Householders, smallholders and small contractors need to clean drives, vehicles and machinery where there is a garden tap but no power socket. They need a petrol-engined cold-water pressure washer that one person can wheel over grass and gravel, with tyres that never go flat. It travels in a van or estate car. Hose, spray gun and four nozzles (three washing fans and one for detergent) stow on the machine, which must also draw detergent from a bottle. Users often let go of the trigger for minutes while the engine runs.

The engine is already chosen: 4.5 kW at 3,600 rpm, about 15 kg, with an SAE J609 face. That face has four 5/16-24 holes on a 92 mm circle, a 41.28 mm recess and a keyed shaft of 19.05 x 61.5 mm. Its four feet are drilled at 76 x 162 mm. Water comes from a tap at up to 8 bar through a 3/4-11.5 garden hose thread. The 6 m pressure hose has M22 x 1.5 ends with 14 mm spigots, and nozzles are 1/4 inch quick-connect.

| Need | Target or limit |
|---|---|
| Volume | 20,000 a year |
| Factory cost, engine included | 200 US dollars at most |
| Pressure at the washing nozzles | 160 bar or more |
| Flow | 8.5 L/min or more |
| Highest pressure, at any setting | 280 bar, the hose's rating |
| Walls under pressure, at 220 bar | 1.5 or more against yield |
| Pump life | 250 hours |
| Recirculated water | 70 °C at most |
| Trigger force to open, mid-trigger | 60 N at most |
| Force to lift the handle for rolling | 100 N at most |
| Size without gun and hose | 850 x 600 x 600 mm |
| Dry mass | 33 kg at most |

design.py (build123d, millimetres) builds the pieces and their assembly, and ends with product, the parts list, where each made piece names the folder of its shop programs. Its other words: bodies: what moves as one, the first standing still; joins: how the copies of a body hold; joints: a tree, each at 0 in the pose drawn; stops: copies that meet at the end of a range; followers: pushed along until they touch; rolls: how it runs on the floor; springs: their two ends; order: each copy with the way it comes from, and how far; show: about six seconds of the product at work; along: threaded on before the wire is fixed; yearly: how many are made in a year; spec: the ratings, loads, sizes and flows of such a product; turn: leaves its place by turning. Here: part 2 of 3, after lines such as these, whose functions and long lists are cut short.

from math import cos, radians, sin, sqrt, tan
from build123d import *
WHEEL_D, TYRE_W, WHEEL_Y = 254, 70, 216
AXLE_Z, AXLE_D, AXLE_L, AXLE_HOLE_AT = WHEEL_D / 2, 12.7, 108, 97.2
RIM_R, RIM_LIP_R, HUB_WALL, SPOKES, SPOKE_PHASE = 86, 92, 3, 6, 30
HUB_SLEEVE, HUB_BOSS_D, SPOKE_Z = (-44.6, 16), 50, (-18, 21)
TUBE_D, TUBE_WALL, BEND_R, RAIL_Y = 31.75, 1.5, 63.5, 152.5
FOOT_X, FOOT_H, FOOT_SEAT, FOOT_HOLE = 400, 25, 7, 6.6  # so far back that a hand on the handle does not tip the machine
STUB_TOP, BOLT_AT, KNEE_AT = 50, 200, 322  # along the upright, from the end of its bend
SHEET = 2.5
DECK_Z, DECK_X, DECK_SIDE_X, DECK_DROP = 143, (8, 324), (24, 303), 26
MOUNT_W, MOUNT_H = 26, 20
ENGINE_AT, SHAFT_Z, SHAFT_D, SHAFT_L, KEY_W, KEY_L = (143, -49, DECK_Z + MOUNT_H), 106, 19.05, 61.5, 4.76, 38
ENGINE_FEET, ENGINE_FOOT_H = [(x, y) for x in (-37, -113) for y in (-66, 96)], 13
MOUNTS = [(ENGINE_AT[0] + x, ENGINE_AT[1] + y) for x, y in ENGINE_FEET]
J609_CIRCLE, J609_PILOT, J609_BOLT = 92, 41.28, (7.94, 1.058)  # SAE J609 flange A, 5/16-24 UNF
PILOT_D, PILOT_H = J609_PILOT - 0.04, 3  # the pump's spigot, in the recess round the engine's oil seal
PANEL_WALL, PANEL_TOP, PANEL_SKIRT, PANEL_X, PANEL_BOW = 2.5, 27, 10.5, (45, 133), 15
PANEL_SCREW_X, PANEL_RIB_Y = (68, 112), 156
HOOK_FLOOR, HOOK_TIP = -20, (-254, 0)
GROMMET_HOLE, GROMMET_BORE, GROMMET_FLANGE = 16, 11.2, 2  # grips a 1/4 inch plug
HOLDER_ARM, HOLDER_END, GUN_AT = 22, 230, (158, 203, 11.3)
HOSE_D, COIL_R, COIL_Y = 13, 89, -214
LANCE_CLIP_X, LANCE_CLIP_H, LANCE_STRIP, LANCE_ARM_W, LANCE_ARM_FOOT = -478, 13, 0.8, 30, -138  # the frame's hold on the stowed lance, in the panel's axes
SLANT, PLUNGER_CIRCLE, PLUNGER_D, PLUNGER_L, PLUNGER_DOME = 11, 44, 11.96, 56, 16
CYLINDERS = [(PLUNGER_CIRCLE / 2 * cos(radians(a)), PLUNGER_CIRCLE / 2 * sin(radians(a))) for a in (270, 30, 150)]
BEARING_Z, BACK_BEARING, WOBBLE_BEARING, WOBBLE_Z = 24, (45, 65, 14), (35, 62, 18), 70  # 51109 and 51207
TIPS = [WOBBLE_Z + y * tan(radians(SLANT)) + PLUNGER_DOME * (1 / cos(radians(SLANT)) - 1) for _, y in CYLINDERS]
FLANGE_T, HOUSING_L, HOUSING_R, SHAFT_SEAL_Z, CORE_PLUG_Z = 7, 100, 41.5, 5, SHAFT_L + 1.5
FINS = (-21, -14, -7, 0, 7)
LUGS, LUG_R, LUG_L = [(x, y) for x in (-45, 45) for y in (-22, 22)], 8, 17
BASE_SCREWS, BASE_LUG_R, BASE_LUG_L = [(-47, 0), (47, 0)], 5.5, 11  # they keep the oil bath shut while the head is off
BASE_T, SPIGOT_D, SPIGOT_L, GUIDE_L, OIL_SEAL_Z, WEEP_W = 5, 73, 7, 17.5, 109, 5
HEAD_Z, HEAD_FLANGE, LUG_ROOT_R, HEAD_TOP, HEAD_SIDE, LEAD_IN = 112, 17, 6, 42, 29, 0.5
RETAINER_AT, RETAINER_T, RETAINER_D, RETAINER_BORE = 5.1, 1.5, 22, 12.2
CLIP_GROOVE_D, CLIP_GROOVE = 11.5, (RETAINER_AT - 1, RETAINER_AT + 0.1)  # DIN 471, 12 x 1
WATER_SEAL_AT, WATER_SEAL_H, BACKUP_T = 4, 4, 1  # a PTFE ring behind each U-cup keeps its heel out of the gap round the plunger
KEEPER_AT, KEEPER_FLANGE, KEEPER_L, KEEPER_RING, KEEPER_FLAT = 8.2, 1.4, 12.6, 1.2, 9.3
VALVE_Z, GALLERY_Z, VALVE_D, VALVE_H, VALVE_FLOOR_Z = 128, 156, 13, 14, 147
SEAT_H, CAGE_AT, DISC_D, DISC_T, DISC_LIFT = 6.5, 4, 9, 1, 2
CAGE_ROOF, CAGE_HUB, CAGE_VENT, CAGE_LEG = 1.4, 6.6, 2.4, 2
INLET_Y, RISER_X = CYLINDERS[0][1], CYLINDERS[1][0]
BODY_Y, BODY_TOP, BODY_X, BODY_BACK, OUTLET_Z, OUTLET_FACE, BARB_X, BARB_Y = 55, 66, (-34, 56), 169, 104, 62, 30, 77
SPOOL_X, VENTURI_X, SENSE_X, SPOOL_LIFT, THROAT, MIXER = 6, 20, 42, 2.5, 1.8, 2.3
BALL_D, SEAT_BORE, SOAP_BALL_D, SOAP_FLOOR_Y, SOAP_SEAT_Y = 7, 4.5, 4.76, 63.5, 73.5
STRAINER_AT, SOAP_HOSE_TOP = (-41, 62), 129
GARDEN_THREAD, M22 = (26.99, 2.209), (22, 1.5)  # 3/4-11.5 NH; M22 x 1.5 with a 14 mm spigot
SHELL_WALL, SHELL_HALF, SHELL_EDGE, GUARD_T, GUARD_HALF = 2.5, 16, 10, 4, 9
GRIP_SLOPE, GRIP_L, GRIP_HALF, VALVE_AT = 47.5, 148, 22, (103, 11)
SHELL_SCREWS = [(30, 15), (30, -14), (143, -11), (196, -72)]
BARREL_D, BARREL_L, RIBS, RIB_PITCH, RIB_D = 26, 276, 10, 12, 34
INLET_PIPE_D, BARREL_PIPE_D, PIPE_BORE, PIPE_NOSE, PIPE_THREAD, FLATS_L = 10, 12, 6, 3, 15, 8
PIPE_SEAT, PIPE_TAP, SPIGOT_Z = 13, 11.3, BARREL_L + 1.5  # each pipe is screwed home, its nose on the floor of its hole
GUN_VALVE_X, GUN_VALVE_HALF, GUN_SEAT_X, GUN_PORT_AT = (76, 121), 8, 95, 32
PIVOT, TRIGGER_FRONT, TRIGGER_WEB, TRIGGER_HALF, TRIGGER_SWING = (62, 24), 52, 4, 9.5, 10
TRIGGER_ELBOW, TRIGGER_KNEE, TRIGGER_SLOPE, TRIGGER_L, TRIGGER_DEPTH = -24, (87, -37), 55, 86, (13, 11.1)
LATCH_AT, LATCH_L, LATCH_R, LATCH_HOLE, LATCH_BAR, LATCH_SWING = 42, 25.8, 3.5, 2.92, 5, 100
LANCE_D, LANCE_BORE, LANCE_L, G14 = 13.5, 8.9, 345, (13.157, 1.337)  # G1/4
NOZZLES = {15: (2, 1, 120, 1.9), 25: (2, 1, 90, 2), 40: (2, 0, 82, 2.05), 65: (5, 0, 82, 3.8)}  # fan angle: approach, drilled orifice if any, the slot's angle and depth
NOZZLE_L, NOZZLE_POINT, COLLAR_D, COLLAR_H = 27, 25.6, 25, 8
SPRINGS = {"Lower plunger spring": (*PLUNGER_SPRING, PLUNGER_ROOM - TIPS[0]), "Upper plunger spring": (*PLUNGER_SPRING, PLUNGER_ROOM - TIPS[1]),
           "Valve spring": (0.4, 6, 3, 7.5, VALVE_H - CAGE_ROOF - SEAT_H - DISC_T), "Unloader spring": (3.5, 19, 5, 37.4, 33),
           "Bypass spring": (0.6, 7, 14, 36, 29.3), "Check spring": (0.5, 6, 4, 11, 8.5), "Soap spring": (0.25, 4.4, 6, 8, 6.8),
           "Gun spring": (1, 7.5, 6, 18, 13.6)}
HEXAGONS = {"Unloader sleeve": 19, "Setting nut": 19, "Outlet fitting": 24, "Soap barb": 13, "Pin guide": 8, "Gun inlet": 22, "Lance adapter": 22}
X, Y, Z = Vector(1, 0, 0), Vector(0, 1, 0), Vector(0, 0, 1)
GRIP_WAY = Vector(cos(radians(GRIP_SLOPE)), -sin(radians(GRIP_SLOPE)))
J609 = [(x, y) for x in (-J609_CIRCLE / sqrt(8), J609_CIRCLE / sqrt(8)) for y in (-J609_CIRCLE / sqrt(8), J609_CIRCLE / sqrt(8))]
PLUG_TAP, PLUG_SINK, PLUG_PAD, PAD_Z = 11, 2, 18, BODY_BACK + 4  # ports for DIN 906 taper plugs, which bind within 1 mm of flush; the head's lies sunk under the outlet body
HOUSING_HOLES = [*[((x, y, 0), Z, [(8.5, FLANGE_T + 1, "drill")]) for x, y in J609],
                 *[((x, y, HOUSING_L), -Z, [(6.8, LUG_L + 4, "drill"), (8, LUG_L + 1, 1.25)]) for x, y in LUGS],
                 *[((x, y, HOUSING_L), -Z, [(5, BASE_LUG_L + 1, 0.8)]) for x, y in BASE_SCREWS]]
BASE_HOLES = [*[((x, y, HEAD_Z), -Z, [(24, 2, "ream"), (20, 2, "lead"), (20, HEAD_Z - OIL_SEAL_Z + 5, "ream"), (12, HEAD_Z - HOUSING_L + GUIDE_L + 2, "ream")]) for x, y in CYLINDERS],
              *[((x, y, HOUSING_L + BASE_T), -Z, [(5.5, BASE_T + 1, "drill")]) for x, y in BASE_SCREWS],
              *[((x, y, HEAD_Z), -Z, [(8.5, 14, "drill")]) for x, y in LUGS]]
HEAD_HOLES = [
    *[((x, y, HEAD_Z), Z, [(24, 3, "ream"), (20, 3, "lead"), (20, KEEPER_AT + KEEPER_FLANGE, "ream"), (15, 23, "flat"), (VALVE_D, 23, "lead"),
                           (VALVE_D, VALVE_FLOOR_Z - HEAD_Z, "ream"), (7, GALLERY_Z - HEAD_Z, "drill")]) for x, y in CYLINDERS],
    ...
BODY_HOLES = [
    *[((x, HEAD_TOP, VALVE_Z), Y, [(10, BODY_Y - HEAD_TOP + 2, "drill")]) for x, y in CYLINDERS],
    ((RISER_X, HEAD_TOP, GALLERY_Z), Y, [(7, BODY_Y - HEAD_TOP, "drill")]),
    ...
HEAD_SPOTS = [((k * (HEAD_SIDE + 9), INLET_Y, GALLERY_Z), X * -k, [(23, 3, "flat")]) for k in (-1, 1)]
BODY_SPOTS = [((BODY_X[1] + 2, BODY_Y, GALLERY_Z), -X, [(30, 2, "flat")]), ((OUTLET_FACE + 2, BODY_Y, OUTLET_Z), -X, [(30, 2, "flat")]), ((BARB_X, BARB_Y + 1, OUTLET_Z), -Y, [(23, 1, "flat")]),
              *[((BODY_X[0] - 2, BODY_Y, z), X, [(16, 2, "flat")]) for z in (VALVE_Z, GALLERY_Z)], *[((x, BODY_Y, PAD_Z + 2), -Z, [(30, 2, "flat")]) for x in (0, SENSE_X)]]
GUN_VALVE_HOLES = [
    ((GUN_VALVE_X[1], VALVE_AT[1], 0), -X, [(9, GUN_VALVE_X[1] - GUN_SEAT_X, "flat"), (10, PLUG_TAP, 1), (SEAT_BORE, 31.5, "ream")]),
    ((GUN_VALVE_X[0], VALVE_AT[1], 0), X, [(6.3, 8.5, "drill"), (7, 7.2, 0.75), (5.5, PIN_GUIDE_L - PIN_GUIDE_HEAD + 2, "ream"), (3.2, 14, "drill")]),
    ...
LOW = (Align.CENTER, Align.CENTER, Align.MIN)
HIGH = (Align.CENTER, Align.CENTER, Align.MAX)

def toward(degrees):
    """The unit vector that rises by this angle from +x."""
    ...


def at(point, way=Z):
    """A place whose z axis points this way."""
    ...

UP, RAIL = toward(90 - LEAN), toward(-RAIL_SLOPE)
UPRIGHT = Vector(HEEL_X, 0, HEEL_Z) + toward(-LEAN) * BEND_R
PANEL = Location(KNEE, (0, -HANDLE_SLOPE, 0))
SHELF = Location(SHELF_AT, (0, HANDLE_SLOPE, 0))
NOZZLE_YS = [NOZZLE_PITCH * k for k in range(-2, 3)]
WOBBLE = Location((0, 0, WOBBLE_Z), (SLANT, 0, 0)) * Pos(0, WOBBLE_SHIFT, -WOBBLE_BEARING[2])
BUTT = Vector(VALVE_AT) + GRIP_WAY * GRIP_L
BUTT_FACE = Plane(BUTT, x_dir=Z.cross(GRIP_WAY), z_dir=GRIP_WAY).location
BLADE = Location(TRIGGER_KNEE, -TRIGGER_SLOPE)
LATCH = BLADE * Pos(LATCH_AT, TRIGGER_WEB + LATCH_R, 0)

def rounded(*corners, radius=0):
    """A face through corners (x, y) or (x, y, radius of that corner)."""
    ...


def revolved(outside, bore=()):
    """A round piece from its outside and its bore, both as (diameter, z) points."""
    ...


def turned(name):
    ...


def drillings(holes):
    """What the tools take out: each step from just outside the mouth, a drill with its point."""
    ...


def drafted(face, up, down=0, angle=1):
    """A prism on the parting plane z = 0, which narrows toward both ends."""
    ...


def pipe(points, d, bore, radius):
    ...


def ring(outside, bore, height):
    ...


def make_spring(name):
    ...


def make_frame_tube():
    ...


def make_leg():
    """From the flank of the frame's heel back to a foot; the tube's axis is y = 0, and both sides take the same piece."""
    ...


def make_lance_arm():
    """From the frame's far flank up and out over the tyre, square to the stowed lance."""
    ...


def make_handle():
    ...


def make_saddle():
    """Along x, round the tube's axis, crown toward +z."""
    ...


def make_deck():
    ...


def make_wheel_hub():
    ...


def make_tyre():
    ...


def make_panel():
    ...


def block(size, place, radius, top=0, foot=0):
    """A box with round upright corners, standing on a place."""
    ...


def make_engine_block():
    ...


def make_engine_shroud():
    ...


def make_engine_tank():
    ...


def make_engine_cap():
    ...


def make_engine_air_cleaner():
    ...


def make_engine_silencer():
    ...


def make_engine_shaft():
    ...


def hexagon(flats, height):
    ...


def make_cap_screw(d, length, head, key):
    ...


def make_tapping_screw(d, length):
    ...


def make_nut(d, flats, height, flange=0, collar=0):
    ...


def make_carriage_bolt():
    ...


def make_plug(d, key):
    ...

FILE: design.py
def make_sealed_plug():
    """M10 x 1, with its seal captive under the head."""
    with BuildPart() as plug:
        add(revolved([(9, -8), (10, -7.5), (10, 0), (14, 0), (14, 3.4), (13, 4)]))
        add(Pos(0, 0, -1) * hexagon(5, 6), mode=Mode.SUBTRACT)
    return plug.part

def make_lance_clip():
    """A bent strip. The lance's axis is x; it snaps in from above, clear of the screw's head."""
    seat, neck = LANCE_D / 2 + 0.05, 9.2
    with BuildPart() as clip:
        with BuildSketch(Plane.YZ):
            Circle(seat + LANCE_STRIP)
            Rectangle(neck + 2 * LANCE_STRIP, LANCE_CLIP_H, align=(Align.CENTER, Align.MAX))
            Circle(seat, mode=Mode.SUBTRACT)
            Rectangle(neck, LANCE_CLIP_H - LANCE_STRIP, align=(Align.CENTER, Align.MAX), mode=Mode.SUBTRACT)
            Rectangle(LANCE_D - 1.2, 20, align=(Align.CENTER, Align.MIN), mode=Mode.SUBTRACT)
        extrude(amount=6, both=True)
        with Locations((0, 0, -LANCE_CLIP_H)):
            Cylinder(2.25, 4, mode=Mode.SUBTRACT)
    return clip.part


def make_o_ring(bore, cord):
    with BuildPart() as o_ring:
        Torus((bore + cord) / 2, cord / 2)
    return o_ring.part


def make_split_ring(outside, bore):
    """A backup ring with a scarf cut, which springs into its groove."""
    with BuildPart() as backup:
        add(ring(outside, bore, BACKUP_T))
        with Locations(Location((outside / 2, 0, BACKUP_T / 2), (45, 0, 0))):
            Box(outside, 0.2, 3 * BACKUP_T, mode=Mode.SUBTRACT)
    return backup.part


def make_ball(d):
    with BuildPart() as ball:
        Sphere(d / 2)
    return ball.part


def make_axle():
    with BuildPart() as pin:
        add(revolved([(AXLE_D - 2, -AXLE_L), (AXLE_D, 1 - AXLE_L), (AXLE_D, 0), (22, 0), (22, 3), (20, 4)]))
        with Locations(at((0, 0, -AXLE_HOLE_AT), X)):
            Cylinder(1.6, 20, mode=Mode.SUBTRACT)
    return pin.part


def make_r_clip():
    """The straight leg lies on x, in the axle's cross hole; the other arches over the axle."""
    grip, loop, bend, y = AXLE_D / 2 + 1.3, 6, 5, 8
    x = sqrt((grip + bend) ** 2 - y ** 2)
    back, f, g = -x - sqrt((bend + loop) ** 2 - (y - loop) ** 2), loop / (loop + bend), grip / (grip + bend)
    with BuildPart() as clip:
        with BuildLine() as wire:
            leg = Line((17, 0), (back, 0))
            for end in ((back + f * (-x - back), loop + f * (y - loop)), (-g * x, g * y), (g * x, g * y), (x + 0.77 * bend, y - 0.64 * bend)):
                leg = TangentArc(leg @ 1, end, tangent=leg % 1)
        with BuildSketch(Plane((17, 0, 0), z_dir=-X)):
            Circle(1.25)
        sweep(path=wire.line)
    return clip.part


def make_mount_rubber():
    return block((MOUNT_W, MOUNT_W, MOUNT_H - 4), (0, 0, 2), 2)


def make_mount_plate(stud):
    with BuildPart() as plate:
        add(block((MOUNT_W, MOUNT_W, 2), (0, 0, 0), 2))
        add(revolved([(6.8, -stud), (8, 0.6 - stud), (8, 0)]))
    return plate.part


def make_foot():
    return revolved([(32, -FOOT_H), (38, -1), (38, 0)], [(13, -FOOT_H), (13, -FOOT_SEAT), (6.4, -FOOT_SEAT), (6.4, 0)])


def make_grommet():
    """The panel's top is z = 0."""
    d, flange, under = GROMMET_HOLE, GROMMET_FLANGE, -PANEL_WALL
    return revolved([(d - 1, under - flange), (d + 2, under - 0.5), (d + 2, under), (d, under), (d, 0), (d + 4, 0), (d + 4, 1), (d + 2, flange)],
                    [(GROMMET_BORE, under - flange), (GROMMET_BORE, flange - 0.8), (GROMMET_BORE + 1, flange)])


def make_hose_washer():
    with BuildPart() as washer:
        add(ring(25.4, 14, 3))
        with PolarLocations(12.7, 3):
            Cylinder(1.2, 3, align=LOW)  # tabs that hold it in the nut
    return washer.part


def make_race(bore, outside, height, lower):
    """One washer of a thrust bearing."""
    ball, middle = 0.5 * height, (bore + outside) / 4
    with BuildPart() as race:
        add(Pos(0, 0, 0 if lower else 0.68 * height) * ring(outside, bore, 0.32 * height))
        with Locations((0, 0, height / 2)):
            if lower:
                Torus(middle, ball / 2 + 0.02, mode=Mode.SUBTRACT)
            else:
                with PolarLocations(middle, 12):  # the balls run in a cage of their own, but are drawn on the upper washer
                    Sphere(ball / 2)
    return race.part


def make_lip_seal(bore, outside, height, spread=0):
    """Heel on z = 0; the lips, toward +z, are drawn free."""
    w = outside - bore
    return revolved([(outside - 0.4, 0), (outside, 0.4), (outside + spread, height), (bore + 0.7 * w, height), (bore + 0.5 * w, 0.5 * height), (bore + 0.3 * w, height)],
                    [(bore + 0.6, 0), (bore + 0.4, 0.4 * height), (bore - 0.6, 0.75 * height), (bore + 0.2, height)])


def make_circlip():
    with BuildPart() as clip:
        with BuildSketch():
            with Locations((0, 0.36)):
                Circle(7.2)
            with Locations((0, -6)):
                Rectangle(10, 5)
            Circle(5.75, mode=Mode.SUBTRACT)
            Rectangle(3.3, 10, align=(Align.CENTER, Align.MAX), mode=Mode.SUBTRACT)
        extrude(amount=1)
    return clip.part


def make_thermal_valve():
    with BuildPart() as valve:
        add(revolved([(11.8, -10), (G14[0], -9.3), (G14[0], 0), (17, 0), (17, 30), (14, 32), (14, 42)]))
        add(hexagon(19, 10))
        with Locations(at((0, 0, 36), -Y)):
            Cylinder(3.5, 18, align=LOW)
    return valve.part


def make_soap_hose():
    x, y = STRAINER_AT  # sold a metre long, to reach a bottle on the ground; drawn short
    return pipe([(BARB_X, BARB_Y + 6, 0), (BARB_X, SOAP_HOSE_TOP, 0), (x, SOAP_HOSE_TOP, 0), (x, y, 0)], 10, 6, 22)


def make_strainer():
    with BuildPart() as strainer:
        add(revolved([(19, -29), (19, -3), (14, 0), (6.6, 0), (6.6, 12)], [(3.5, -26), (3.5, 12)]))
        with Locations((0, 0, -16)), PolarLocations(9.5, 16):
            Box(2, 1.6, 20, mode=Mode.SUBTRACT)
    return strainer.part


def make_pressure_hose():
    """Nine turns round z; the swivel nuts at its two ends lie against the coil's back."""
    step = HOSE_D - 0.5
    with BuildPart() as hose:
        with BuildSketch(Plane.XZ):  # one hose of 6 m, drawn as closed rings
            with Locations((COIL_R + HOSE_D / 2 + step, 0)):
                with GridLocations(step, step, 3, 3):
                    Circle(HOSE_D / 2)
                Rectangle(2 * step, 2 * step)
        revolve(axis=Axis.Z)
        for turn, way in ((-52, Y), (-42, -Y)):
            add(Rot(0, 0, turn) * at((COIL_R + 20, -37 * way.Y, -2 * step), way) * revolved([(15, 0), (17, 26), (28, 26), (28, 44)], [(22, 32), (22, 44)]))
    return hose.part


def make_quick_coupler():
    with BuildPart() as coupler:
        add(revolved([(18, 0), (18, 16), (24, 16), (24, 34), (18, 34), (18, 37)]))
        add(hexagon(19, 11))
        add(revolved([(G14[0], 0), (G14[0], 12), (7, 12), (7, 20), (12, 20), (12, 37)]), mode=Mode.SUBTRACT)
    return coupler.part


# ---------------------------------------------------------------- Pump
SIDEWAYS = Plane.YZ  # the housing's die parts here; its sketches lie in y and z
PILOT = [(PILOT_D - 1, -PILOT_H), (PILOT_D, 0.5 - PILOT_H), (PILOT_D, 0)]
HOUSING_BORE = [(37, -PILOT_H), (37, SHAFT_SEAL_Z), (52, SHAFT_SEAL_Z), (52, BEARING_Z - 2), (53.4, BEARING_Z), (65.2, BEARING_Z), (65.2, 29), (70.5, 29), (72.5, 90), (SPIGOT_D, 91),
                (SPIGOT_D, HOUSING_L - 3.2), (SPIGOT_D + 4, HOUSING_L - 3.2), (SPIGOT_D + 4, HOUSING_L - 1), (SPIGOT_D + 5.2, HOUSING_L)]


def slab(low, high):
    """Between two heights, with draft toward both halves of the die."""
    return SIDEWAYS * drafted(rounded((-60, low), (60, low), (60, high), (-60, high)), 54, 54, 0.8)


def lug_pair(x, y, r, length):
    with BuildPart() as lugs:
        with BuildSketch(Plane.XY.offset(HOUSING_L - length - 2)):
            add(rounded((0, y - r - 1), (x + r, y - r, r - 0.2), (x + r, y + r, r - 0.2), (0, y + r + 1)))
            mirror(about=Plane.YZ)
        extrude(amount=length + 4)
        add(slab(HOUSING_L - length - 1, HOUSING_L + 5), mode=Mode.INTERSECT)
    return lugs.part


def housing_outside():
    """As cast, with stock on the pilot, on the flange's two faces and on the mouth."""
    ear = J609_CIRCLE / sqrt(8)
    with BuildPart() as flange:
        with BuildSketch(Plane.XY.offset(-2)):
            add(rounded((0, -ear - 10.5), (ear + 9, -ear - 9, 9), (ear + 9, -ear + 9, 9), (ear + 2, -14, 12), (ear + 2, 14, 12), (ear + 9, ear - 9, 9), (ear + 9, ear + 9, 9), (0, ear + 10.5)))
            mirror(about=Plane.YZ)
        extrude(amount=FLANGE_T + 4)
        add(slab(-1, FLANGE_T + 1), mode=Mode.INTERSECT)
    with BuildPart() as housing:
        add(revolved([(PILOT_D + 1.2, -5), (PILOT_D + 1.2, 2), (60, 2), (60, 15), (72, 21), (77, 28), (80, 86), (2 * HOUSING_R, 90), (2 * HOUSING_R, HOUSING_L + 2)]))
        add([*[lug_pair(x, y, LUG_R, LUG_L) for x, y in LUGS[2:]], lug_pair(*BASE_SCREWS[1], BASE_LUG_R, BASE_LUG_L)])
        add(slab(-PILOT_H - 0.8, HOUSING_L + 1.1), mode=Mode.INTERSECT)
        for y in FINS:
            add(SIDEWAYS * drafted(rounded((y - 1.9, 16), (y + 1.9, 16), (y + 1.9, 85), (y - 1.9, 85)), 44 - abs(y) / 5, 44 - abs(y) / 5, 1))
        add(flange.part)
    return housing.part


def lug_pockets():
    return [Pos(0.8 * x, 1.07 * y) * revolved([(4, HOUSING_L - LUG_L + 3), (4.8, HOUSING_L + 3)]) for x, y in LUGS]


def make_pump_housing():
    with BuildPart() as housing:
        add(housing_outside())
        Box(120, 120, HOUSING_L, align=LOW, mode=Mode.INTERSECT)
        add(revolved(PILOT))
        add(Pos(0, 0, FLANGE_T) * ring(130, 60, 3), mode=Mode.SUBTRACT)  # the bolts' seat
        add([revolved(HOUSING_BORE), *lug_pockets()], mode=Mode.SUBTRACT)
        add(drillings(HOUSING_HOLES), mode=Mode.SUBTRACT)
    return housing.part


SWASH_SEAT = BEARING_Z + BACK_BEARING[2]
JOURNAL_D, JOURNAL = 35, (7, 22)  # under the shaft seal's lip: induction hardened and plunge ground
NOSE_D, NOSE_Z = 30, (65, CORE_PLUG_Z + 5)  # turns between the plungers, and holds the core plug beyond the shaft's end
SWASH_OUTSIDE = [(32, 4.5), *[(JOURNAL_D, z) for z in JOURNAL], (34, JOURNAL[1]), (34, BEARING_Z + 1), (43.6, BEARING_Z + 1), (45.02, BEARING_Z + 2), (45.02, SWASH_SEAT), (65, SWASH_SEAT), (66, SWASH_SEAT + 0.5), (66, NOSE_Z[0]),
                 *[(NOSE_D, z) for z in NOSE_Z]]

SWASH_BORE = [(20.5, 4.5), (19.08, 5.3), (19.08, CORE_PLUG_Z), (25, CORE_PLUG_Z), (25, NOSE_Z[1])]


def make_swashplate():
    with BuildPart() as plate:
        add(revolved(SWASH_OUTSIDE, SWASH_BORE))
        add(WOBBLE * ring(100, WOBBLE_BEARING[0] + 0.02, 30), mode=Mode.SUBTRACT)  # the slanted seat and its spigot
        with Locations((0, SHAFT_D / 2 + KEY_W / 2 + 0.1, 0)):
            Box(KEY_W + 0.02, 6, CORE_PLUG_Z, align=(Align.CENTER, Align.MAX, Align.MIN), mode=Mode.SUBTRACT)
    return plate.part


def make_plunger():
    r, (low, high) = PLUNGER_D / 2, CLIP_GROOVE
    rim = PLUNGER_DOME - sqrt(PLUNGER_DOME ** 2 - r ** 2)
    with BuildPart() as plunger:
        with BuildSketch(Plane.XZ):
            with BuildLine():
                RadiusArc((0, 0), (r, rim), -PLUNGER_DOME)
                Polyline((r, rim), (r, low), (CLIP_GROOVE_D / 2, low), (CLIP_GROOVE_D / 2, high), (r, high), (r, PLUNGER_L - 2), (r - 0.7, PLUNGER_L), (0, PLUNGER_L), (0, 0))
            make_face()
        revolve(axis=Axis.Z)
    return plunger.part


def make_spring_retainer():
    return ring(RETAINER_D, RETAINER_BORE, RETAINER_T)


def lug_plan(waisted=True):
    (x, y), r = LUGS[-1], LUG_R
    half = [(17, HOUSING_R, 30), (33, y + r, 6), (x + r, y + r, r - 0.5), *[(x + r, y - r + 2, 6), (HOUSING_R, 9, 5)] * waisted]
    half += [(px, -py, pr) for px, py, pr in half[::-1]]
    return rounded(*half, *[(-px, -py, pr) for px, py, pr in half])


SPIGOT = [(SPIGOT_D - 1.2, HOUSING_L - SPIGOT_L), (SPIGOT_D - 0.06, HOUSING_L - SPIGOT_L + 1), (SPIGOT_D - 0.06, HOUSING_L)]


def base_outside(stock=0):
    weep = rounded((-WEEP_W / 2, 7), (WEEP_W / 2, 7), (WEEP_W / 2, 17), (-WEEP_W / 2, 17))
    with BuildPart() as base:
        add(Pos(0, 0, HOUSING_L) * drafted(lug_plan(False), BASE_T, 0, 2))
        with Locations(*[(x, y, HOUSING_L + 1) for x, y in CYLINDERS]):
            Cone(15.6, 15, HEAD_Z - HOUSING_L - 1 + stock, align=LOW)  # seal bosses
        with Locations(*[Location((x, y, HEAD_Z + 1), (180, 0, 0)) for x, y in CYLINDERS]):  # weep slots: what passes a water seal drips out ahead of the oil seal
            add(drafted(weep, HEAD_Z + 1.5 - OIL_SEAL_Z, 0, 4), mode=Mode.SUBTRACT)
        with Locations(*[(x, y, HOUSING_L + 1) for x, y in LUGS]):
            Cone(7.6, 7.1, HEAD_Z - HOUSING_L - 1 + stock, align=LOW)
        with Locations(*[(x, y, HOUSING_L) for x, y in CYLINDERS]):
            Cone(8.1, 8.6, GUIDE_L, align=HIGH)  # guides, which also centre the springs
        add(revolved(SPIGOT, [(67.6, HOUSING_L - SPIGOT_L), (66.6, HOUSING_L)]))
    return base.part


def make_guide_base():
    with BuildPart() as base:
        add(base_outside())
        add(drillings(BASE_HOLES), mode=Mode.SUBTRACT)
    return base.part

def head_forging():
    """With stock on the seal face, the top and the two ports."""
    side, wing, top = HEAD_SIDE + 3.5, HEAD_SIDE + 9.8, HEAD_TOP + 4
    seat, lean = HEAD_Z + HEAD_FLANGE, tan(radians(3))
    root = side - (HEAD_FLANGE + 1) * lean
    with BuildPart() as ribs:
        with Locations(at((0, INLET_Y, GALLERY_Z), X)):
            Cylinder(12, 100)  # inlet gallery
        with Locations(*[at((x, INLET_Y, GALLERY_Z), Y) for x in (-RISER_X, RISER_X)]):
            Cylinder(9, 80, align=LOW)  # risers
        Box(100, 120, GALLERY_Z + 3, align=LOW)
    with BuildPart() as flange:  # it runs into the head's flanks with a radius at the roots of the upper lugs
        add(Pos(0, 0, HEAD_Z - 1) * drafted(lug_plan(), HEAD_FLANGE + 1 + LUG_ROOT_R, 0, 3))
        with BuildSketch(Plane.XZ):
            add(rounded((0, 0), (60, 0), (60, seat), (root, seat, LUG_ROOT_R), (root - 10 * lean, seat + 10), (0, seat + 10)))
            mirror(about=Plane.YZ)
        extrude(amount=60, both=True, mode=Mode.INTERSECT)
    with BuildPart() as head:
        plan = rounded((-side, top, 3.5), (-side, INLET_Y + 16), (-wing, INLET_Y + 14), (-wing, INLET_Y - 16), (wing, INLET_Y - 16), (wing, INLET_Y + 14), (side, INLET_Y + 16), (side, top, 3.5))
        add(Pos(0, 0, HEAD_Z - 1) * drafted(plan, 60, 0, 3))
        add(ribs.part, mode=Mode.INTERSECT)
        add(flange.part)
    return head.part


def make_pump_head():
    with BuildPart() as head:
        add(head_forging())
        split(bisect_by=Plane.XY.offset(HEAD_Z))
        split(bisect_by=Plane((0, HEAD_TOP, 0), z_dir=-Y))
        add(drillings(HEAD_SPOTS + HEAD_HOLES), mode=Mode.SUBTRACT)
    return head.part


def body_forging():
    """Parted in the plane of its bores, with stock under the foot."""
    parting = Plane((0, BODY_Y, 0), x_dir=X, z_dir=-Y)
    left, right, front, pad = BODY_X[0] - 0.5, BODY_X[1] + 1.5, OUTLET_Z - 13, PLUG_PAD / 2
    plan = rounded((left, 110.5), (-12, 110.5), (-12, front), (OUTLET_FACE + 1.5, front), (OUTLET_FACE + 1.5, OUTLET_Z + 15), (right, OUTLET_Z + 22), (right, BODY_BACK), (left, BODY_BACK), radius=3)
    with BuildPart() as crown:
        with Locations(*[at((0, BODY_Y, z), X) for z in (OUTLET_Z, GALLERY_Z)]):
            Cylinder(13.2, 140)
        with Locations((0, BODY_TOP, (OUTLET_Z + GALLERY_Z) / 2)):
            Box(140, 30, GALLERY_Z - OUTLET_Z, align=(Align.CENTER, Align.MAX, Align.CENTER))
        with Locations((0, BODY_Y + 5, 130)):
            Box(140, 30, 100, align=(Align.CENTER, Align.MAX, Align.CENTER))
    with BuildPart() as body:
        add(parting * drafted(plan, BODY_Y - HEAD_TOP + 1, 15, 3))
        add(crown.part, mode=Mode.INTERSECT)
        for x in (0, SENSE_X):  # pads for the plugs
            add(parting * drafted(rounded((x - pad, GALLERY_Z), (x + pad, GALLERY_Z), (x + pad, PAD_Z + 1, 2), (x - pad, PAD_Z + 1, 2)), pad, pad, 3))
        with Locations(at((BARB_X, BODY_Y, OUTLET_Z), Y)):
            Cone(10, 8.6, BARB_Y - BODY_Y + 1, align=LOW)
    return body.part


def make_outlet_body():
    with BuildPart() as body:
        add(body_forging())
        split(bisect_by=Plane((0, HEAD_TOP, 0), z_dir=Y))
        add(drillings(BODY_SPOTS + BODY_HOLES), mode=Mode.SUBTRACT)
    return body.part


def cage_rooms():
    """What the mould's two halves take out of a plain plug: the disc's room, four windows, and a vent through the disc's stop."""
    roof, stop, leg = VALVE_H - CAGE_AT - CAGE_ROOF, SEAT_H - CAGE_AT + DISC_T + DISC_LIFT, CAGE_LEG / 2
    with BuildPart() as room:
        add(revolved([(9.5, -1), (9.5, 2.5), (9.35, roof)]))
        add(revolved([(4.2, stop), (4.5, roof + 1)]), mode=Mode.SUBTRACT)  # stops the disc
    with BuildPart() as windows:
        add(revolved([(16, 2.5), (16, roof + 3)], [(9.5, 2.5), (9.35, roof), (CAGE_HUB, roof), (CAGE_HUB - 0.1, roof + 3)]))
        for turn in (0, 90):
            add(Rot(0, 0, turn) * drafted(rounded((-9, -leg), (9, -leg), (9, leg), (-9, leg)), 14, 0, 1), mode=Mode.SUBTRACT)
        add(revolved([(CAGE_VENT, stop), (CAGE_VENT + 0.2, roof + 3)]))  # the water stands on both sides of the roof
    return room.part, windows.part


def make_valve_cage():
    with BuildPart() as cage:
        add(revolved([(VALVE_D - 0.4, 0), (VALVE_D + 0.1, 0.6), (VALVE_D + 0.1, 2.5), (12.4, 2.5), (12.2, VALVE_H - CAGE_AT)]))
        add(cage_rooms(), mode=Mode.SUBTRACT)
    return cage.part


def keeper_room():
    """The plunger's room in the keeper."""
    return revolved([(12.8, 0), (12.55, KEEPER_L - KEEPER_RING), (9.7, KEEPER_L - KEEPER_RING), (9.6, KEEPER_L)])


def make_valve_keeper():
    """Its flange lies on the water seal; three legs carry the ring that keeps the inlet valve in its bore."""
    with BuildPart() as keeper:
        add(revolved([(14.8, 1), (14.55, KEEPER_L)]))
        with BuildPart(mode=Mode.INTERSECT):
            with PolarLocations(0, 3):
                add(drafted(rounded((5.5, -1.5), (9, -1.5), (9, 1.5), (5.5, 1.5)), KEEPER_L, 0, 1))
        add(revolved([(20.06, 0), (20.06, 0.8), (19.4, KEEPER_FLANGE)]))
        add(revolved([(12.5, KEEPER_L - KEEPER_RING), (12.4, KEEPER_L)]))
        add(keeper_room(), mode=Mode.SUBTRACT)
        split(bisect_by=Plane.YZ.offset(KEEPER_FLAT), keep=Keep.BOTTOM)  # room for the gate's scar
    return keeper.part


def make_valve_disc():
    return revolved([(DISC_D, 0), (DISC_D, DISC_T)])


CROSS_HOLES = {"Check spool": [(3, 5.2)], "Venturi": [(1.5, BARB_X - VENTURI_X), (3, SENSE_X - VENTURI_X)]}  # diameter, z


def make_cross_drilled(name):
    with BuildPart() as piece:
        add(turned(name))
        for d, z in CROSS_HOLES[name]:
            with Locations(at((0, 0, z), Y)):
                Cylinder(d / 2, 14, mode=Mode.SUBTRACT)
    return piece.part


def fluted(outside, flutes, flute_d, depth, start=0):
    """A knob with finger flutes, open toward +z."""
    with BuildPart() as knob:
        add(revolved(outside))
        with Locations((0, 0, start)), PolarLocations(max(outside)[0] / 2 + flute_d / 2 - depth, flutes):
            Cone(flute_d / 2, flute_d / 2 + 0.6, outside[-1][1] - start + 1, align=LOW, mode=Mode.SUBTRACT)
    return knob.part


RECESS_D, RECESS = 27.4, (6, 10.5)  # the washer lies here, and the thread runs out into it
HAND_NUT_BORE = [(20.4, 0), (20.4, 3), (24.6, 3), (24.65, RECESS[0]), *[(RECESS_D, z) for z in RECESS], (GARDEN_THREAD[0], RECESS[1]), (GARDEN_THREAD[0], 20)]


def make_hand_nut(bore=HAND_NUT_BORE):
    with BuildPart() as nut:
        add(Location((0, 0, 20), (180, 0, 0)) * fluted([(36, 0), (35, 16), (30, 20)], 6, 14, 2.2))
        add(revolved(bore), mode=Mode.SUBTRACT)
    return nut.part


# ---------------------------------------------------------------- Gun
def gun_outline(sink):
    across = Vector(-GRIP_WAY.Y, GRIP_WAY.X) * GRIP_HALF
    heel, toe = BUTT + across, BUTT - across
    outline = rounded((0, 16), (0, -16), (28, -27, 30), (58, -31, 30), (96, -22, 22), (119, -29, 25), (149, -64, 60), (toe.X, toe.Y), (heel.X, heel.Y),
                      (168, -21, 80), (117, 31, 45), (62, 38, 70), (26, 29, 40))
    return Face(outline.wire().offset_2d(-sink)) if sink else outline


def half_body(sink):
    """One side of the gun's body, or of the room inside it; neck and butt keep square edges."""
    with BuildPart() as half:
        add(drafted(gun_outline(sink), SHELL_HALF - sink, 0, 1.5))
        edges = half.edges().group_by(Axis.Z)[-1]
        square = [edges.sort_by_distance(p)[0] for p in ((0, 0, SHELL_HALF), BUTT + Z * SHELL_HALF)]
        fillet([e for e in edges if e not in square], SHELL_EDGE - sink)
    return half.part


def on_blade(along, across, radius=0):
    return *tuple((BLADE * Pos(along, across)).position)[:2], radius


def trigger_outline():
    """Down from the pivot, back under the valve, then the blade with its hooked tip, whose back stops on the grip and is notched to bare the latch's tip."""
    top, (root, tip), notch = PIVOT[1] + 6.5, TRIGGER_DEPTH, LATCH_AT + LATCH_L - 2
    return [(TRIGGER_FRONT, top, 5), (TRIGGER_FRONT, TRIGGER_ELBOW, 8), (*TRIGGER_KNEE, 10), on_blade(TRIGGER_L, 0, 10), on_blade(TRIGGER_L + 8, -7, 1.5), on_blade(TRIGGER_L + 12, -2.5, 1.5),
            on_blade(TRIGGER_L, tip, 10), on_blade(notch + 11, tip, 4), on_blade(notch, 5, 10), on_blade(notch - 12, root - 1, 4), on_blade(-4, root, 20),
            (PIVOT[0] + 6, TRIGGER_ELBOW + 7.5, 5), (PIVOT[0] + 7, top, 5)]


def shell_outside(screwed):
    with BuildPart() as shell:
        add(half_body(0))
        with BuildSketch():  # trigger guard
            with BuildLine():
                FilletPolyline((46, -27), (66, -82), (100, -140), (150, -136), tuple(BUTT + Vector(-13, -12))[:2], radius=32)
                offset(amount=GUARD_T / 2)
            make_face()
        extrude(amount=GUARD_HALF, taper=1.5)
        add(drafted(rounded((116, 26, 2), (155, 10, 2), (153, -8, 1), (116, 8, 1)), 9, 0, 2))  # the valve's cover
        add(Location(BUTT, (0, 0, -GRIP_SLOPE)) * drafted(rounded((-7, 16), (0, 16), (0, GRIP_HALF + 4, 2), (-7, GRIP_HALF + 4, 2)), 9, 0, 2))  # heel
        with BuildSketch(Plane.XY.offset(SHELL_HALF)):  # label recess and flash
            add(rounded((58, 13), (102, 14), (118, -9), (74, -10), radius=2))
            add(rounded((12, 1), (46, 5), (58, -6), radius=0.5))
        extrude(amount=-0.7, mode=Mode.SUBTRACT)
        if screwed:
            with Locations(*[(x, y, 4) for x, y in SHELL_SCREWS]):
                Cone(3.6, 3.9, SHELL_HALF, align=LOW, mode=Mode.SUBTRACT)
    return shell.part


def shell_room(screwed):
    """The hollow of a shell with its openings, less its bosses and ribs."""
    def rib(place, low, high):
        return place * Location((0, 0, SHELL_HALF), (180, 0, 0)) * drafted(rounded((-1, -high), (1, -high), (1, -low), (-1, -low)), SHELL_HALF, 0, 0.6)

    with BuildPart() as room:
        add(half_body(SHELL_WALL))
        add(drafted(rounded((118, 22.5), (151.5, 8.5), (150, -8), (118, 8)), 9 - SHELL_WALL, 0, 2))
        add(drafted(rounded((TRIGGER_FRONT + 2, -8), (TRIGGER_FRONT + 2, -36), (112, -36), (118, -16)), TRIGGER_HALF + 0.8, 0, 0.5))  # trigger slot
        for place, d in ((at((-1, 0, 0), X), 21.2), (at(BUTT + GRIP_WAY, -GRIP_WAY), 17.2)):
            add(place * revolved([(d, 0), (d, 5)]))
        with Locations(*SHELL_SCREWS):
            Cone(*((5.4, 5.8) if screwed else (3.7, 4.1)), SHELL_HALF, align=LOW, mode=Mode.SUBTRACT)
            Cone(*((1.95, 1.9, 4) if screwed else (1.47, 1.33, SHELL_HALF - 3)), align=LOW)
        with Locations((*PIVOT, TRIGGER_HALF + 0.4)):
            Cone(4, 4.3, 8, align=LOW, mode=Mode.SUBTRACT)
        with Locations(PIVOT):
            Cylinder(2.05, 13, align=LOW)
        for x in (82, 108):  # pads that clamp the valve
            add(Location((x, 2, SHELL_HALF), (180, 0, 0)) * drafted(rounded((-1, -11), (1, -11), (1, 11), (-1, 11)), SHELL_HALF - GUN_VALVE_HALF, 0, 1), mode=Mode.SUBTRACT)
        add([rib(Pos(9, 0), -30, 30), rib(Pos(TRIGGER_FRONT - 0.84, 0), -35, 11)], mode=Mode.SUBTRACT)  # cradles for the pipe; the second is also the trigger's rest
        add(at((7, 0, 0), X) * revolved([(BARREL_PIPE_D + 0.2, 0), (BARREL_PIPE_D + 0.2, TRIGGER_FRONT)]))
        add([rib(Location(BUTT, (0, 0, -GRIP_SLOPE)) * Pos(x, 0), -30, 30) for x in (-11.5, -6.5)], mode=Mode.SUBTRACT)  # they key the inlet's hexagon
        add(BUTT_FACE * Pos(0, 0, -14) * hexagon(HEXAGONS["Gun inlet"] + 0.3, 10))
    return room.part


def make_gun_shell(screwed):
    with BuildPart() as shell:
        add(shell_outside(screwed))
        add(shell_room(screwed), mode=Mode.SUBTRACT)
        if screwed:
            mirror(about=Plane.XY, mode=Mode.REPLACE)
    return shell.part


def trigger_channel():
    """The hollow in the trigger's back, and the window for the barrel's pipe."""
    inner, window = TRIGGER_HALF - 3, BARREL_PIPE_D / 2 + 2
    web, end = TRIGGER_FRONT + TRIGGER_WEB, on_blade(TRIGGER_L + 14, -7)
    with BuildPart() as channel:
        extrude(rounded((web, 40), (web, window + 0.1), (TRIGGER_FRONT - 2, window), (TRIGGER_FRONT - 2, -window), (web, -window - 0.1), (web, TRIGGER_ELBOW + 2.8, 4),
                        on_blade(-1.3, TRIGGER_WEB, 14), on_blade(TRIGGER_L + 1.5, TRIGGER_WEB, 14), end, (150, end[1]), (150, 40)), amount=inner + 2, both=True)
        add(Plane.YZ.offset(150) * drafted(rounded((-140, -inner - 0.9), (50, -inner - 0.9), (50, inner + 0.9), (-140, inner + 0.9)), 0, 102, 0.55), mode=Mode.INTERSECT)
    return channel.part


def make_trigger():
    with BuildPart() as trigger:
        add(drafted(rounded(*trigger_outline()), TRIGGER_HALF, TRIGGER_HALF, 0.6))
        add(trigger_channel(), mode=Mode.SUBTRACT)
        with Locations(PIVOT):
            Cylinder(2.1, 20, mode=Mode.SUBTRACT)
        with Locations(LATCH):
            Cylinder(LATCH_HOLE / 2, 20, mode=Mode.SUBTRACT)
    return trigger.part


def make_latch():
    """The trigger's lock. Swung out until its heel lands on the web, it props the trigger against the grip, with its tip past centre."""
    r, heel, tip = LATCH_R, tan(radians(LATCH_SWING / 2)), LATCH_L - LATCH_BAR / 2
    with BuildPart() as latch:
        add(drafted(rounded((-r * heel, -r, r), (9, -r), (tip, 0.5), (tip, 4), (9, 0.5), (r, 0.5, 1), (r, r, 1.5), (-r / heel, r)), 6.2, 6.2, 0.6))
        add(Pos(tip, LATCH_BAR / 2) * revolved([(LATCH_BAR - 0.3, -TRIGGER_HALF - 2), (LATCH_BAR, 0), (LATCH_BAR - 0.3, TRIGGER_HALF + 2)]))  # thumb bar
        Cylinder(LATCH_HOLE / 2, 20, mode=Mode.SUBTRACT)
    return latch.part


def gun_valve_forging():
    front, rear = GUN_VALVE_X
    mouth, across = Vector(VALVE_AT) + GRIP_WAY * GUN_PORT_AT, Vector(-GRIP_WAY.Y, GRIP_WAY.X) * 8.5
    with BuildPart() as valve:
        add(drafted(rounded((front, 19), (front, -10), (front + 6, -15), (99, -15), (106, -8), tuple(mouth - across)[:2], tuple(mouth + across)[:2], (rear, 3), (rear, 19), radius=1.5), GUN_VALVE_HALF, GUN_VALVE_HALF, 3))
        add(drafted(rounded((PIVOT[0] - 5, PIVOT[1] - 5.5, 4), (front + 8, 16, 1), (front + 8, 19, 1), (PIVOT[0] + 4, PIVOT[1] + 5, 6), (PIVOT[0] - 5, PIVOT[1] + 5, 4)), 4.5, 4.5, 3))  # the trigger's ear
    return valve.part


def make_gun_valve():
    with BuildPart() as valve:
        add(gun_valve_forging())
        add(drillings(GUN_VALVE_HOLES), mode=Mode.SUBTRACT)
    return valve.part


INLET_PIPE_L = GRIP_L - GUN_PORT_AT + PIPE_SEAT
BARREL_PIPE_L = GUN_VALVE_X[0] + SPIGOT_Z + 2 * PIPE_SEAT
# Diameter, length, across flats, and the flats' middle; the barrel pipe's lie between trigger and barrel, open until the shells go on
PIPES = {"Inlet pipe": (INLET_PIPE_D, INLET_PIPE_L, 8, INLET_PIPE_L / 2), "Barrel pipe": (BARREL_PIPE_D, BARREL_PIPE_L, 10, 60)}

def pipe_profile(d, length):
    end = [(d - 1.4, 0), (d - 1.4, PIPE_NOSE), (d, PIPE_NOSE + 0.7)]
    return [*end, *[(across, length - z) for across, z in end[::-1]]], [(PIPE_BORE, 0), (PIPE_BORE, length)]


def make_gun_pipe(name):
    d, length, flats, middle = PIPES[name]
    with BuildPart() as tube:
        add(revolved(*pipe_profile(d, length)))
        with Locations((0, 0, middle)), PolarLocations(flats / 2, 2):
            Box(d, d, FLATS_L, align=(Align.MIN, Align.CENTER, Align.CENTER), mode=Mode.SUBTRACT)  # for the spanner
    return tube.part


def barrel_cores():
    """The two cores leave a web between them, which centres the pipe."""
    web = BARREL_L - RIBS * RIB_PITCH
    return revolved([(19, -7), (16, web - 1.5)]), revolved([(BARREL_PIPE_D + 0.4, web - 1.5), (BARREL_PIPE_D + 0.4, web + 1.5), (22, web + 1.5), (24.4, BARREL_L + 1)])


def make_barrel():
    """Along z from the gun's neck, which grips its groove."""
    web = BARREL_L - RIBS * RIB_PITCH
    with BuildPart() as barrel:
        add(revolved([(24, -5.6), (24, -3.1), (21, -3), (21, 0.1), (BARREL_D, 0.2), (BARREL_D, web), (29, web + 3), (30, BARREL_L - 0.2), (24, BARREL_L)]))
        for k in range(RIBS):
            with Locations((0, 0, web + (k + 0.6) * RIB_PITCH)):
                Torus(RIB_D / 2 - 3.5, 3.5)
        add(barrel_cores(), mode=Mode.SUBTRACT)
    return barrel.part


NUT_GRIP_BORE = [(27, 0), (26.4, 9.5), (23, 9.5), (23, 11.5), (25.4, 11.5), (26.1, 12.1), (26.1, 31.5), (24, 31.5), (24.2, 38)]


def make_nut_grip():
    with BuildPart() as grip:
        add(fluted([(35, 0), (34, 26), (29.5, 38)], 8, 4, 1.6, 10))
        add(revolved(NUT_GRIP_BORE), mode=Mode.SUBTRACT)
    return grip.part


def make_nozzle(fan):
    """The slot cuts through the approach's cone and opens a lens, which sets fan and flow (size 3.0 for washing, wide for soap); a drilled orifice narrows the fan."""
    hole, orifice, slot, depth = NOZZLES[fan]
    with BuildPart() as nozzle:
        add(turned("Nozzle"))
        add(revolved([(hole, 1), (hole, NOZZLE_POINT - hole / 2 * tan(radians(31))), (0.01, NOZZLE_POINT)]), mode=Mode.SUBTRACT)
        if orifice:
            Cylinder(orifice / 2, NOZZLE_L, align=LOW, mode=Mode.SUBTRACT)
        with BuildSketch(Plane.YZ), Locations((0, NOZZLE_L - depth)):
            half = 4 * tan(radians(slot / 2))
            Polygon((0, 0), (half, 4), (-half, 4), align=None)
        extrude(amount=8, both=True, mode=Mode.SUBTRACT)
    return nozzle.part


def collar_room():
    return revolved([(11.7, -1), (11.7, COLLAR_H - 2), (15.5, COLLAR_H - 2), (15.7, 2), (19, 2), (20, COLLAR_H + 1)])


def make_nozzle_collar():
    with BuildPart() as collar:
        add(fluted([(COLLAR_D, 0), (COLLAR_D - 0.6, COLLAR_H)], 6, 12, 0.9))
        add(collar_room(), mode=Mode.SUBTRACT)
    return collar.part


# ---------------------------------------------------------------- Places
ENGINE = Pos(ENGINE_AT)
PUMP = Plane(Vector(ENGINE_AT) + Z * SHAFT_Z, x_dir=Y, z_dir=X).location
GUN = PANEL * Location(GUN_AT, (90, 0, 0))
FLIP = Rot(180, 0, 0)
WHEELS = [Plane((0, k * WHEEL_Y, AXLE_Z), x_dir=toward(SPOKE_PHASE), z_dir=Y * k).location for k in (-1, 1)]
AXLES = [Plane((0, k * (WHEEL_Y + HUB_SLEEVE[1] + 0.5), AXLE_Z), x_dir=Z, z_dir=Y * k).location for k in (-1, 1)]
SADDLES = [Plane(UPRIGHT + Y * k * RAIL_Y, x_dir=UP, z_dir=Y * k).location for k in (-1, 1)]
FEET = [Pos(FOOT_X, y, FOOT_H) for y in (-RAIL_Y, RAIL_Y)]
LANCE_HOLD = PANEL * Pos(LANCE_CLIP_X, *GUN_AT[1:])
PLUNGERS = [PUMP * Pos(x, y, z) for (x, y), z in zip(CYLINDERS, TIPS)]

VALVES = [*[PUMP * at((x, y, VALVE_FLOOR_Z), -Z) for x, y in CYLINDERS], *[PUMP * at((x, HEAD_TOP - VALVE_H, VALVE_Z), Y) for x, _ in CYLINDERS]]
UNLOADER, OUTLET = PUMP * at((0, BODY_Y, GALLERY_Z), X), PUMP * at((0, BODY_Y, OUTLET_Z), X)
INLET, SOAP = PUMP * at((0, INLET_Y, GALLERY_Z), X), PUMP * at((BARB_X, 0, OUTLET_Z), Y)
BORE, VALVE_BORE, GRIP = GUN * at((0, 0, 0), -X), GUN * at((0, VALVE_AT[1], 0), X), GUN * BUTT_FACE
NOZZLE_PLACES = [PANEL * SHELF * Pos(0, y, GROMMET_FLANGE + COLLAR_H - NOZZLE_L) for y in NOZZLE_YS[1:]]
SEATED = sqrt(BALL_D ** 2 - SEAT_BORE ** 2) / 2  # from a seat's edge to its ball's middle
PORT_X, LANCE_Z, GUN_SPRING_X = HEAD_SIDE + 6, SPIGOT_Z + 18, GUN_VALVE_X[1] - 8 - SPRINGS["Gun spring"][4]
COIL = Plane((PANEL * Pos(sum(PANEL_X) / 2, COIL_Y, HOOK_FLOOR - 0.6 - sqrt(COIL_R ** 2 - (PANEL_X[1] - PANEL_X[0]) ** 2 / 4))).position, x_dir=X, z_dir=-Y).location
SEALS = {"Base O-ring": (SPIGOT_D, 2.5), "Seat O-ring": (10, 1.8), "Valve O-ring": (14, 1.5), "Bypass O-ring": (9, 1.5), "Piston O-ring": (7.5, 1.5), "Stem O-ring": (5, 1.5),
         "Sleeve O-ring": (12.5, 1.8), "Venturi O-ring": (9, 1.8), "Port O-ring": (14, 1.8), "Barb O-ring": (8.5, 1.5), "Pin O-ring": (2.8, 1.5), "Spigot O-ring": (11, 1.8),
         "Check O-ring": (5.6, 1.8), "Soap O-ring": (3.7, 1)}

if __name__ == "__main__":
    hub, tyre, saddle, plunger, collar = make_wheel_hub(), make_tyre(), make_saddle(), make_plunger(), make_nozzle_collar()
    o_ring = {name: make_o_ring(*size) for name, size in SEALS.items()}
    spring = {name: make_spring(name) for name in SPRINGS}
    leg, sealed_plug = make_leg(), make_sealed_plug()
    lock_nut, plug8, plug10, ball = make_nut(8, 13, 6.8, collar=2.4), make_plug(8, 4), make_plug(10, 5), make_ball(BALL_D)
    cage, keeper, disc, seat = make_valve_cage(), make_valve_keeper(), make_valve_disc(), turned("Valve seat")
    assembly = Compound(children=[
        Pos() * make_frame_tube(),  # Frame tube-1
        Pos() * make_deck(),  # Deck-1
        *[place * saddle for place in SADDLES],  # Saddle
        *[Pos(0, y) * leg for y in (-RAIL_Y, RAIL_Y)],  # Leg
        PANEL * Pos(LANCE_CLIP_X, 0) * make_lance_arm(),  # Lance arm-1
        Pos() * make_handle(),  # Handle-1
        *[place * Pos(BOLT_AT, 0, TUBE_D / 2 + SHEET) * make_carriage_bolt() for place in SADDLES],  # Carriage bolt
        *[place * Pos(BOLT_AT, 0, -TUBE_D / 2) * FLIP * make_nut(8, 13, 8, flange=17.9) for place in SADDLES],  # Handle nut
        *[place * make_foot() for place in FEET],  # Foot
        *[place * Pos(0, 0, -FOOT_SEAT - 1.6) * ring(12, 6.4, 1.6) for place in FEET],  # Foot washer
        *[place * Pos(0, 0, -FOOT_SEAT - 1.6) * FLIP * make_cap_screw(6, 20, 10, 5) for place in FEET],  # Foot screw
        *[place * Pos(0, 0, SHEET) * make_nut(6, 10, 6) for place in FEET],  # Foot nut
        *[place * hub for place in WHEELS],  # Wheel hub
        *[place * tyre for place in WHEELS],  # Tyre
        *[place * make_axle() for place in AXLES],  # Axle
        *[place * Pos(0, 0, -AXLE_HOLE_AT) * Rot(turn, 0, 0) * make_r_clip() for place, turn in zip(AXLES, (0, 180))],  # R-clip
        PANEL * make_panel(),  # Panel-1
        *[PANEL * Pos(x, y, -TUBE_D / 2) * FLIP * make_tapping_screw(4, 40) for x in PANEL_SCREW_X for y in (-RAIL_Y, RAIL_Y)],  # Panel screw
        *[PANEL * SHELF * Pos(0, y) * make_grommet() for y in NOZZLE_YS],  # Grommet
        LANCE_HOLD * make_lance_clip(),  # Lance clip-1
        LANCE_HOLD * Pos(0, 0, LANCE_STRIP - LANCE_CLIP_H) * make_cap_screw(4, 10, 7, 3),  # Clip screw-1
        LANCE_HOLD * Pos(0, 0, -LANCE_CLIP_H - SHEET) * FLIP * make_nut(4, 7, 5),  # Clip nut-1
        *[Pos(x, y, DECK_Z) * make_mount_plate(14) for x, y in MOUNTS],  # Mount lower plate
        *[Pos(x, y, DECK_Z) * make_mount_rubber() for x, y in MOUNTS],  # Mount rubber
        *[Pos(x, y, ENGINE_AT[2]) * FLIP * make_mount_plate(24) for x, y in MOUNTS],  # Mount upper plate
        *[Pos(x, y, DECK_Z - SHEET) * FLIP * lock_nut for x, y in MOUNTS],  # Mount nut
        *[Pos(x, y, ENGINE_AT[2] + ENGINE_FOOT_H) * lock_nut for x, y in MOUNTS],  # Mount nut
        ENGINE * make_engine_block(),  # Engine block-1
        ENGINE * make_engine_shroud(),  # Engine shroud-1
        ENGINE * make_engine_tank(),  # Engine tank-1
        ENGINE * make_engine_cap(),  # Engine fuel cap-1
        ENGINE * make_engine_air_cleaner(),  # Engine air cleaner-1
        ENGINE * make_engine_silencer(),  # Engine silencer-1
        PUMP * make_engine_shaft(),  # Engine shaft-1
        PUMP * Pos(0, SHAFT_D / 2, SHAFT_L - 1) * Box(KEY_W, KEY_W, KEY_L, align=HIGH),  # Shaft key-1
        PUMP * make_pump_housing(),  # Pump housing-1
        *[PUMP * Pos(x, y, FLANGE_T) * ring(16, 8.4, 1.6) for x, y in J609],  # Flange washer
        *[PUMP * Pos(x, y, FLANGE_T + 1.6) * make_cap_screw(J609_BOLT[0], 19, 11.9, 6.35) for x, y in J609],  # Flange bolt
        PUMP * Pos(0, 0, SHAFT_SEAL_Z) * make_lip_seal(JOURNAL_D, 52, 7),  # Shaft seal-1
        PUMP * Pos(0, 0, BEARING_Z) * make_race(47, *BACK_BEARING[1:], True),  # Back bearing housing washer-1
        PUMP * Pos(0, 0, BEARING_Z) * make_race(45, 64.8, BACK_BEARING[2], False),  # Back bearing shaft washer-1
        PUMP * make_swashplate(),  # Swashplate-1
        PUMP * Pos(0, 0, CORE_PLUG_Z) * revolved([(24.6, 0), (25.08, 0.5), (25.08, 5)], [(23, 1), (23, 5)]),  # Core plug-1
        PUMP * WOBBLE * make_race(*WOBBLE_BEARING, True),  # Wobble bearing shaft washer-1
        PUMP * WOBBLE * make_race(37, *WOBBLE_BEARING[1:], False),  # Wobble bearing free washer-1
        *[place * plunger for place in PLUNGERS],  # Plunger
        *[place * Pos(0, 0, RETAINER_AT - 1) * Rot(0, 0, turn) * make_circlip() for place, turn in zip(PLUNGERS, (180, 300, 60))],  # Circlip
        *[place * Pos(0, 0, RETAINER_AT) * make_spring_retainer() for place in PLUNGERS],  # Spring retainer
        PLUNGERS[0] * Pos(0, 0, RETAINER_AT + RETAINER_T) * spring["Lower plunger spring"],  # Lower plunger spring-1
        *[place * Pos(0, 0, RETAINER_AT + RETAINER_T) * spring["Upper plunger spring"] for place in PLUNGERS[1:]],  # Upper plunger spring
        PUMP * make_guide_base(),  # Guide base-1
        PUMP * Pos(0, 0, HOUSING_L - 1.6) * o_ring["Base O-ring"],  # Base O-ring-1
        *[PUMP * Pos(x, y, HOUSING_L + BASE_T) * make_cap_screw(5, 16, 8.5, 4) for x, y in BASE_SCREWS],  # Base screw
        *[PUMP * Pos(x, y, OIL_SEAL_Z) * FLIP * make_lip_seal(PLUNGER_D, 20, 5) for x, y in CYLINDERS],  # Oil seal
        *[PUMP * Pos(x, y, HEAD_Z - 2) * turned("Seal ring") for x, y in CYLINDERS],  # Seal ring
        *[PUMP * Pos(x, y, HEAD_Z + WATER_SEAL_AT - BACKUP_T) * ring(20, 12, BACKUP_T) for x, y in CYLINDERS],  # Backup ring
        *[PUMP * Pos(x, y, HEAD_Z + WATER_SEAL_AT) * make_lip_seal(PLUNGER_D, 20, WATER_SEAL_H, 0.8) for x, y in CYLINDERS],  # Water seal
        *[PUMP * Pos(x, y, HEAD_Z + KEEPER_AT) * keeper for x, y in CYLINDERS],  # Valve keeper
        PUMP * make_pump_head(),  # Pump head-1
        *[PUMP * Pos(x, y, HEAD_Z + HEAD_FLANGE) * make_cap_screw(8, 45, 13, 6) for x, y in LUGS],  # Head screw
        *[place * seat for place in VALVES],  # Valve seat
        *[place * Pos(0, 0, 1.2) * o_ring["Seat O-ring"] for place in VALVES],  # Seat O-ring
        *[place * Pos(0, 0, SEAT_H) * disc for place in VALVES],  # Valve disc
        *[place * Pos(0, 0, SEAT_H + DISC_T) * spring["Valve spring"] for place in VALVES],  # Valve spring
        *[place * Pos(0, 0, CAGE_AT) * cage for place in VALVES],  # Valve cage
        *[place * Pos(0, 0, VALVE_H - 0.575) * o_ring["Valve O-ring"] for place in VALVES[3:]],  # Valve O-ring
        PUMP * at((RISER_X, HEAD_TOP - 0.575, GALLERY_Z), Y) * o_ring["Bypass O-ring"],  # Bypass O-ring-1
        PUMP * at((-RISER_X, HEAD_TOP - PLUG_SINK, GALLERY_Z), Y) * plug8,  # Small plug-1
        INLET * Pos(0, 0, PORT_X - 12) * turned("Supply connector"),  # Supply connector-1
        INLET * Pos(0, 0, PORT_X - 1.5) * o_ring["Port O-ring"],  # Port O-ring-1
        INLET * Pos(0, 0, PORT_X + 19.9) * make_hand_nut(),  # Hand nut-1
        INLET * Pos(0, 0, PORT_X + 26) * make_hose_washer(),  # Hose washer-1
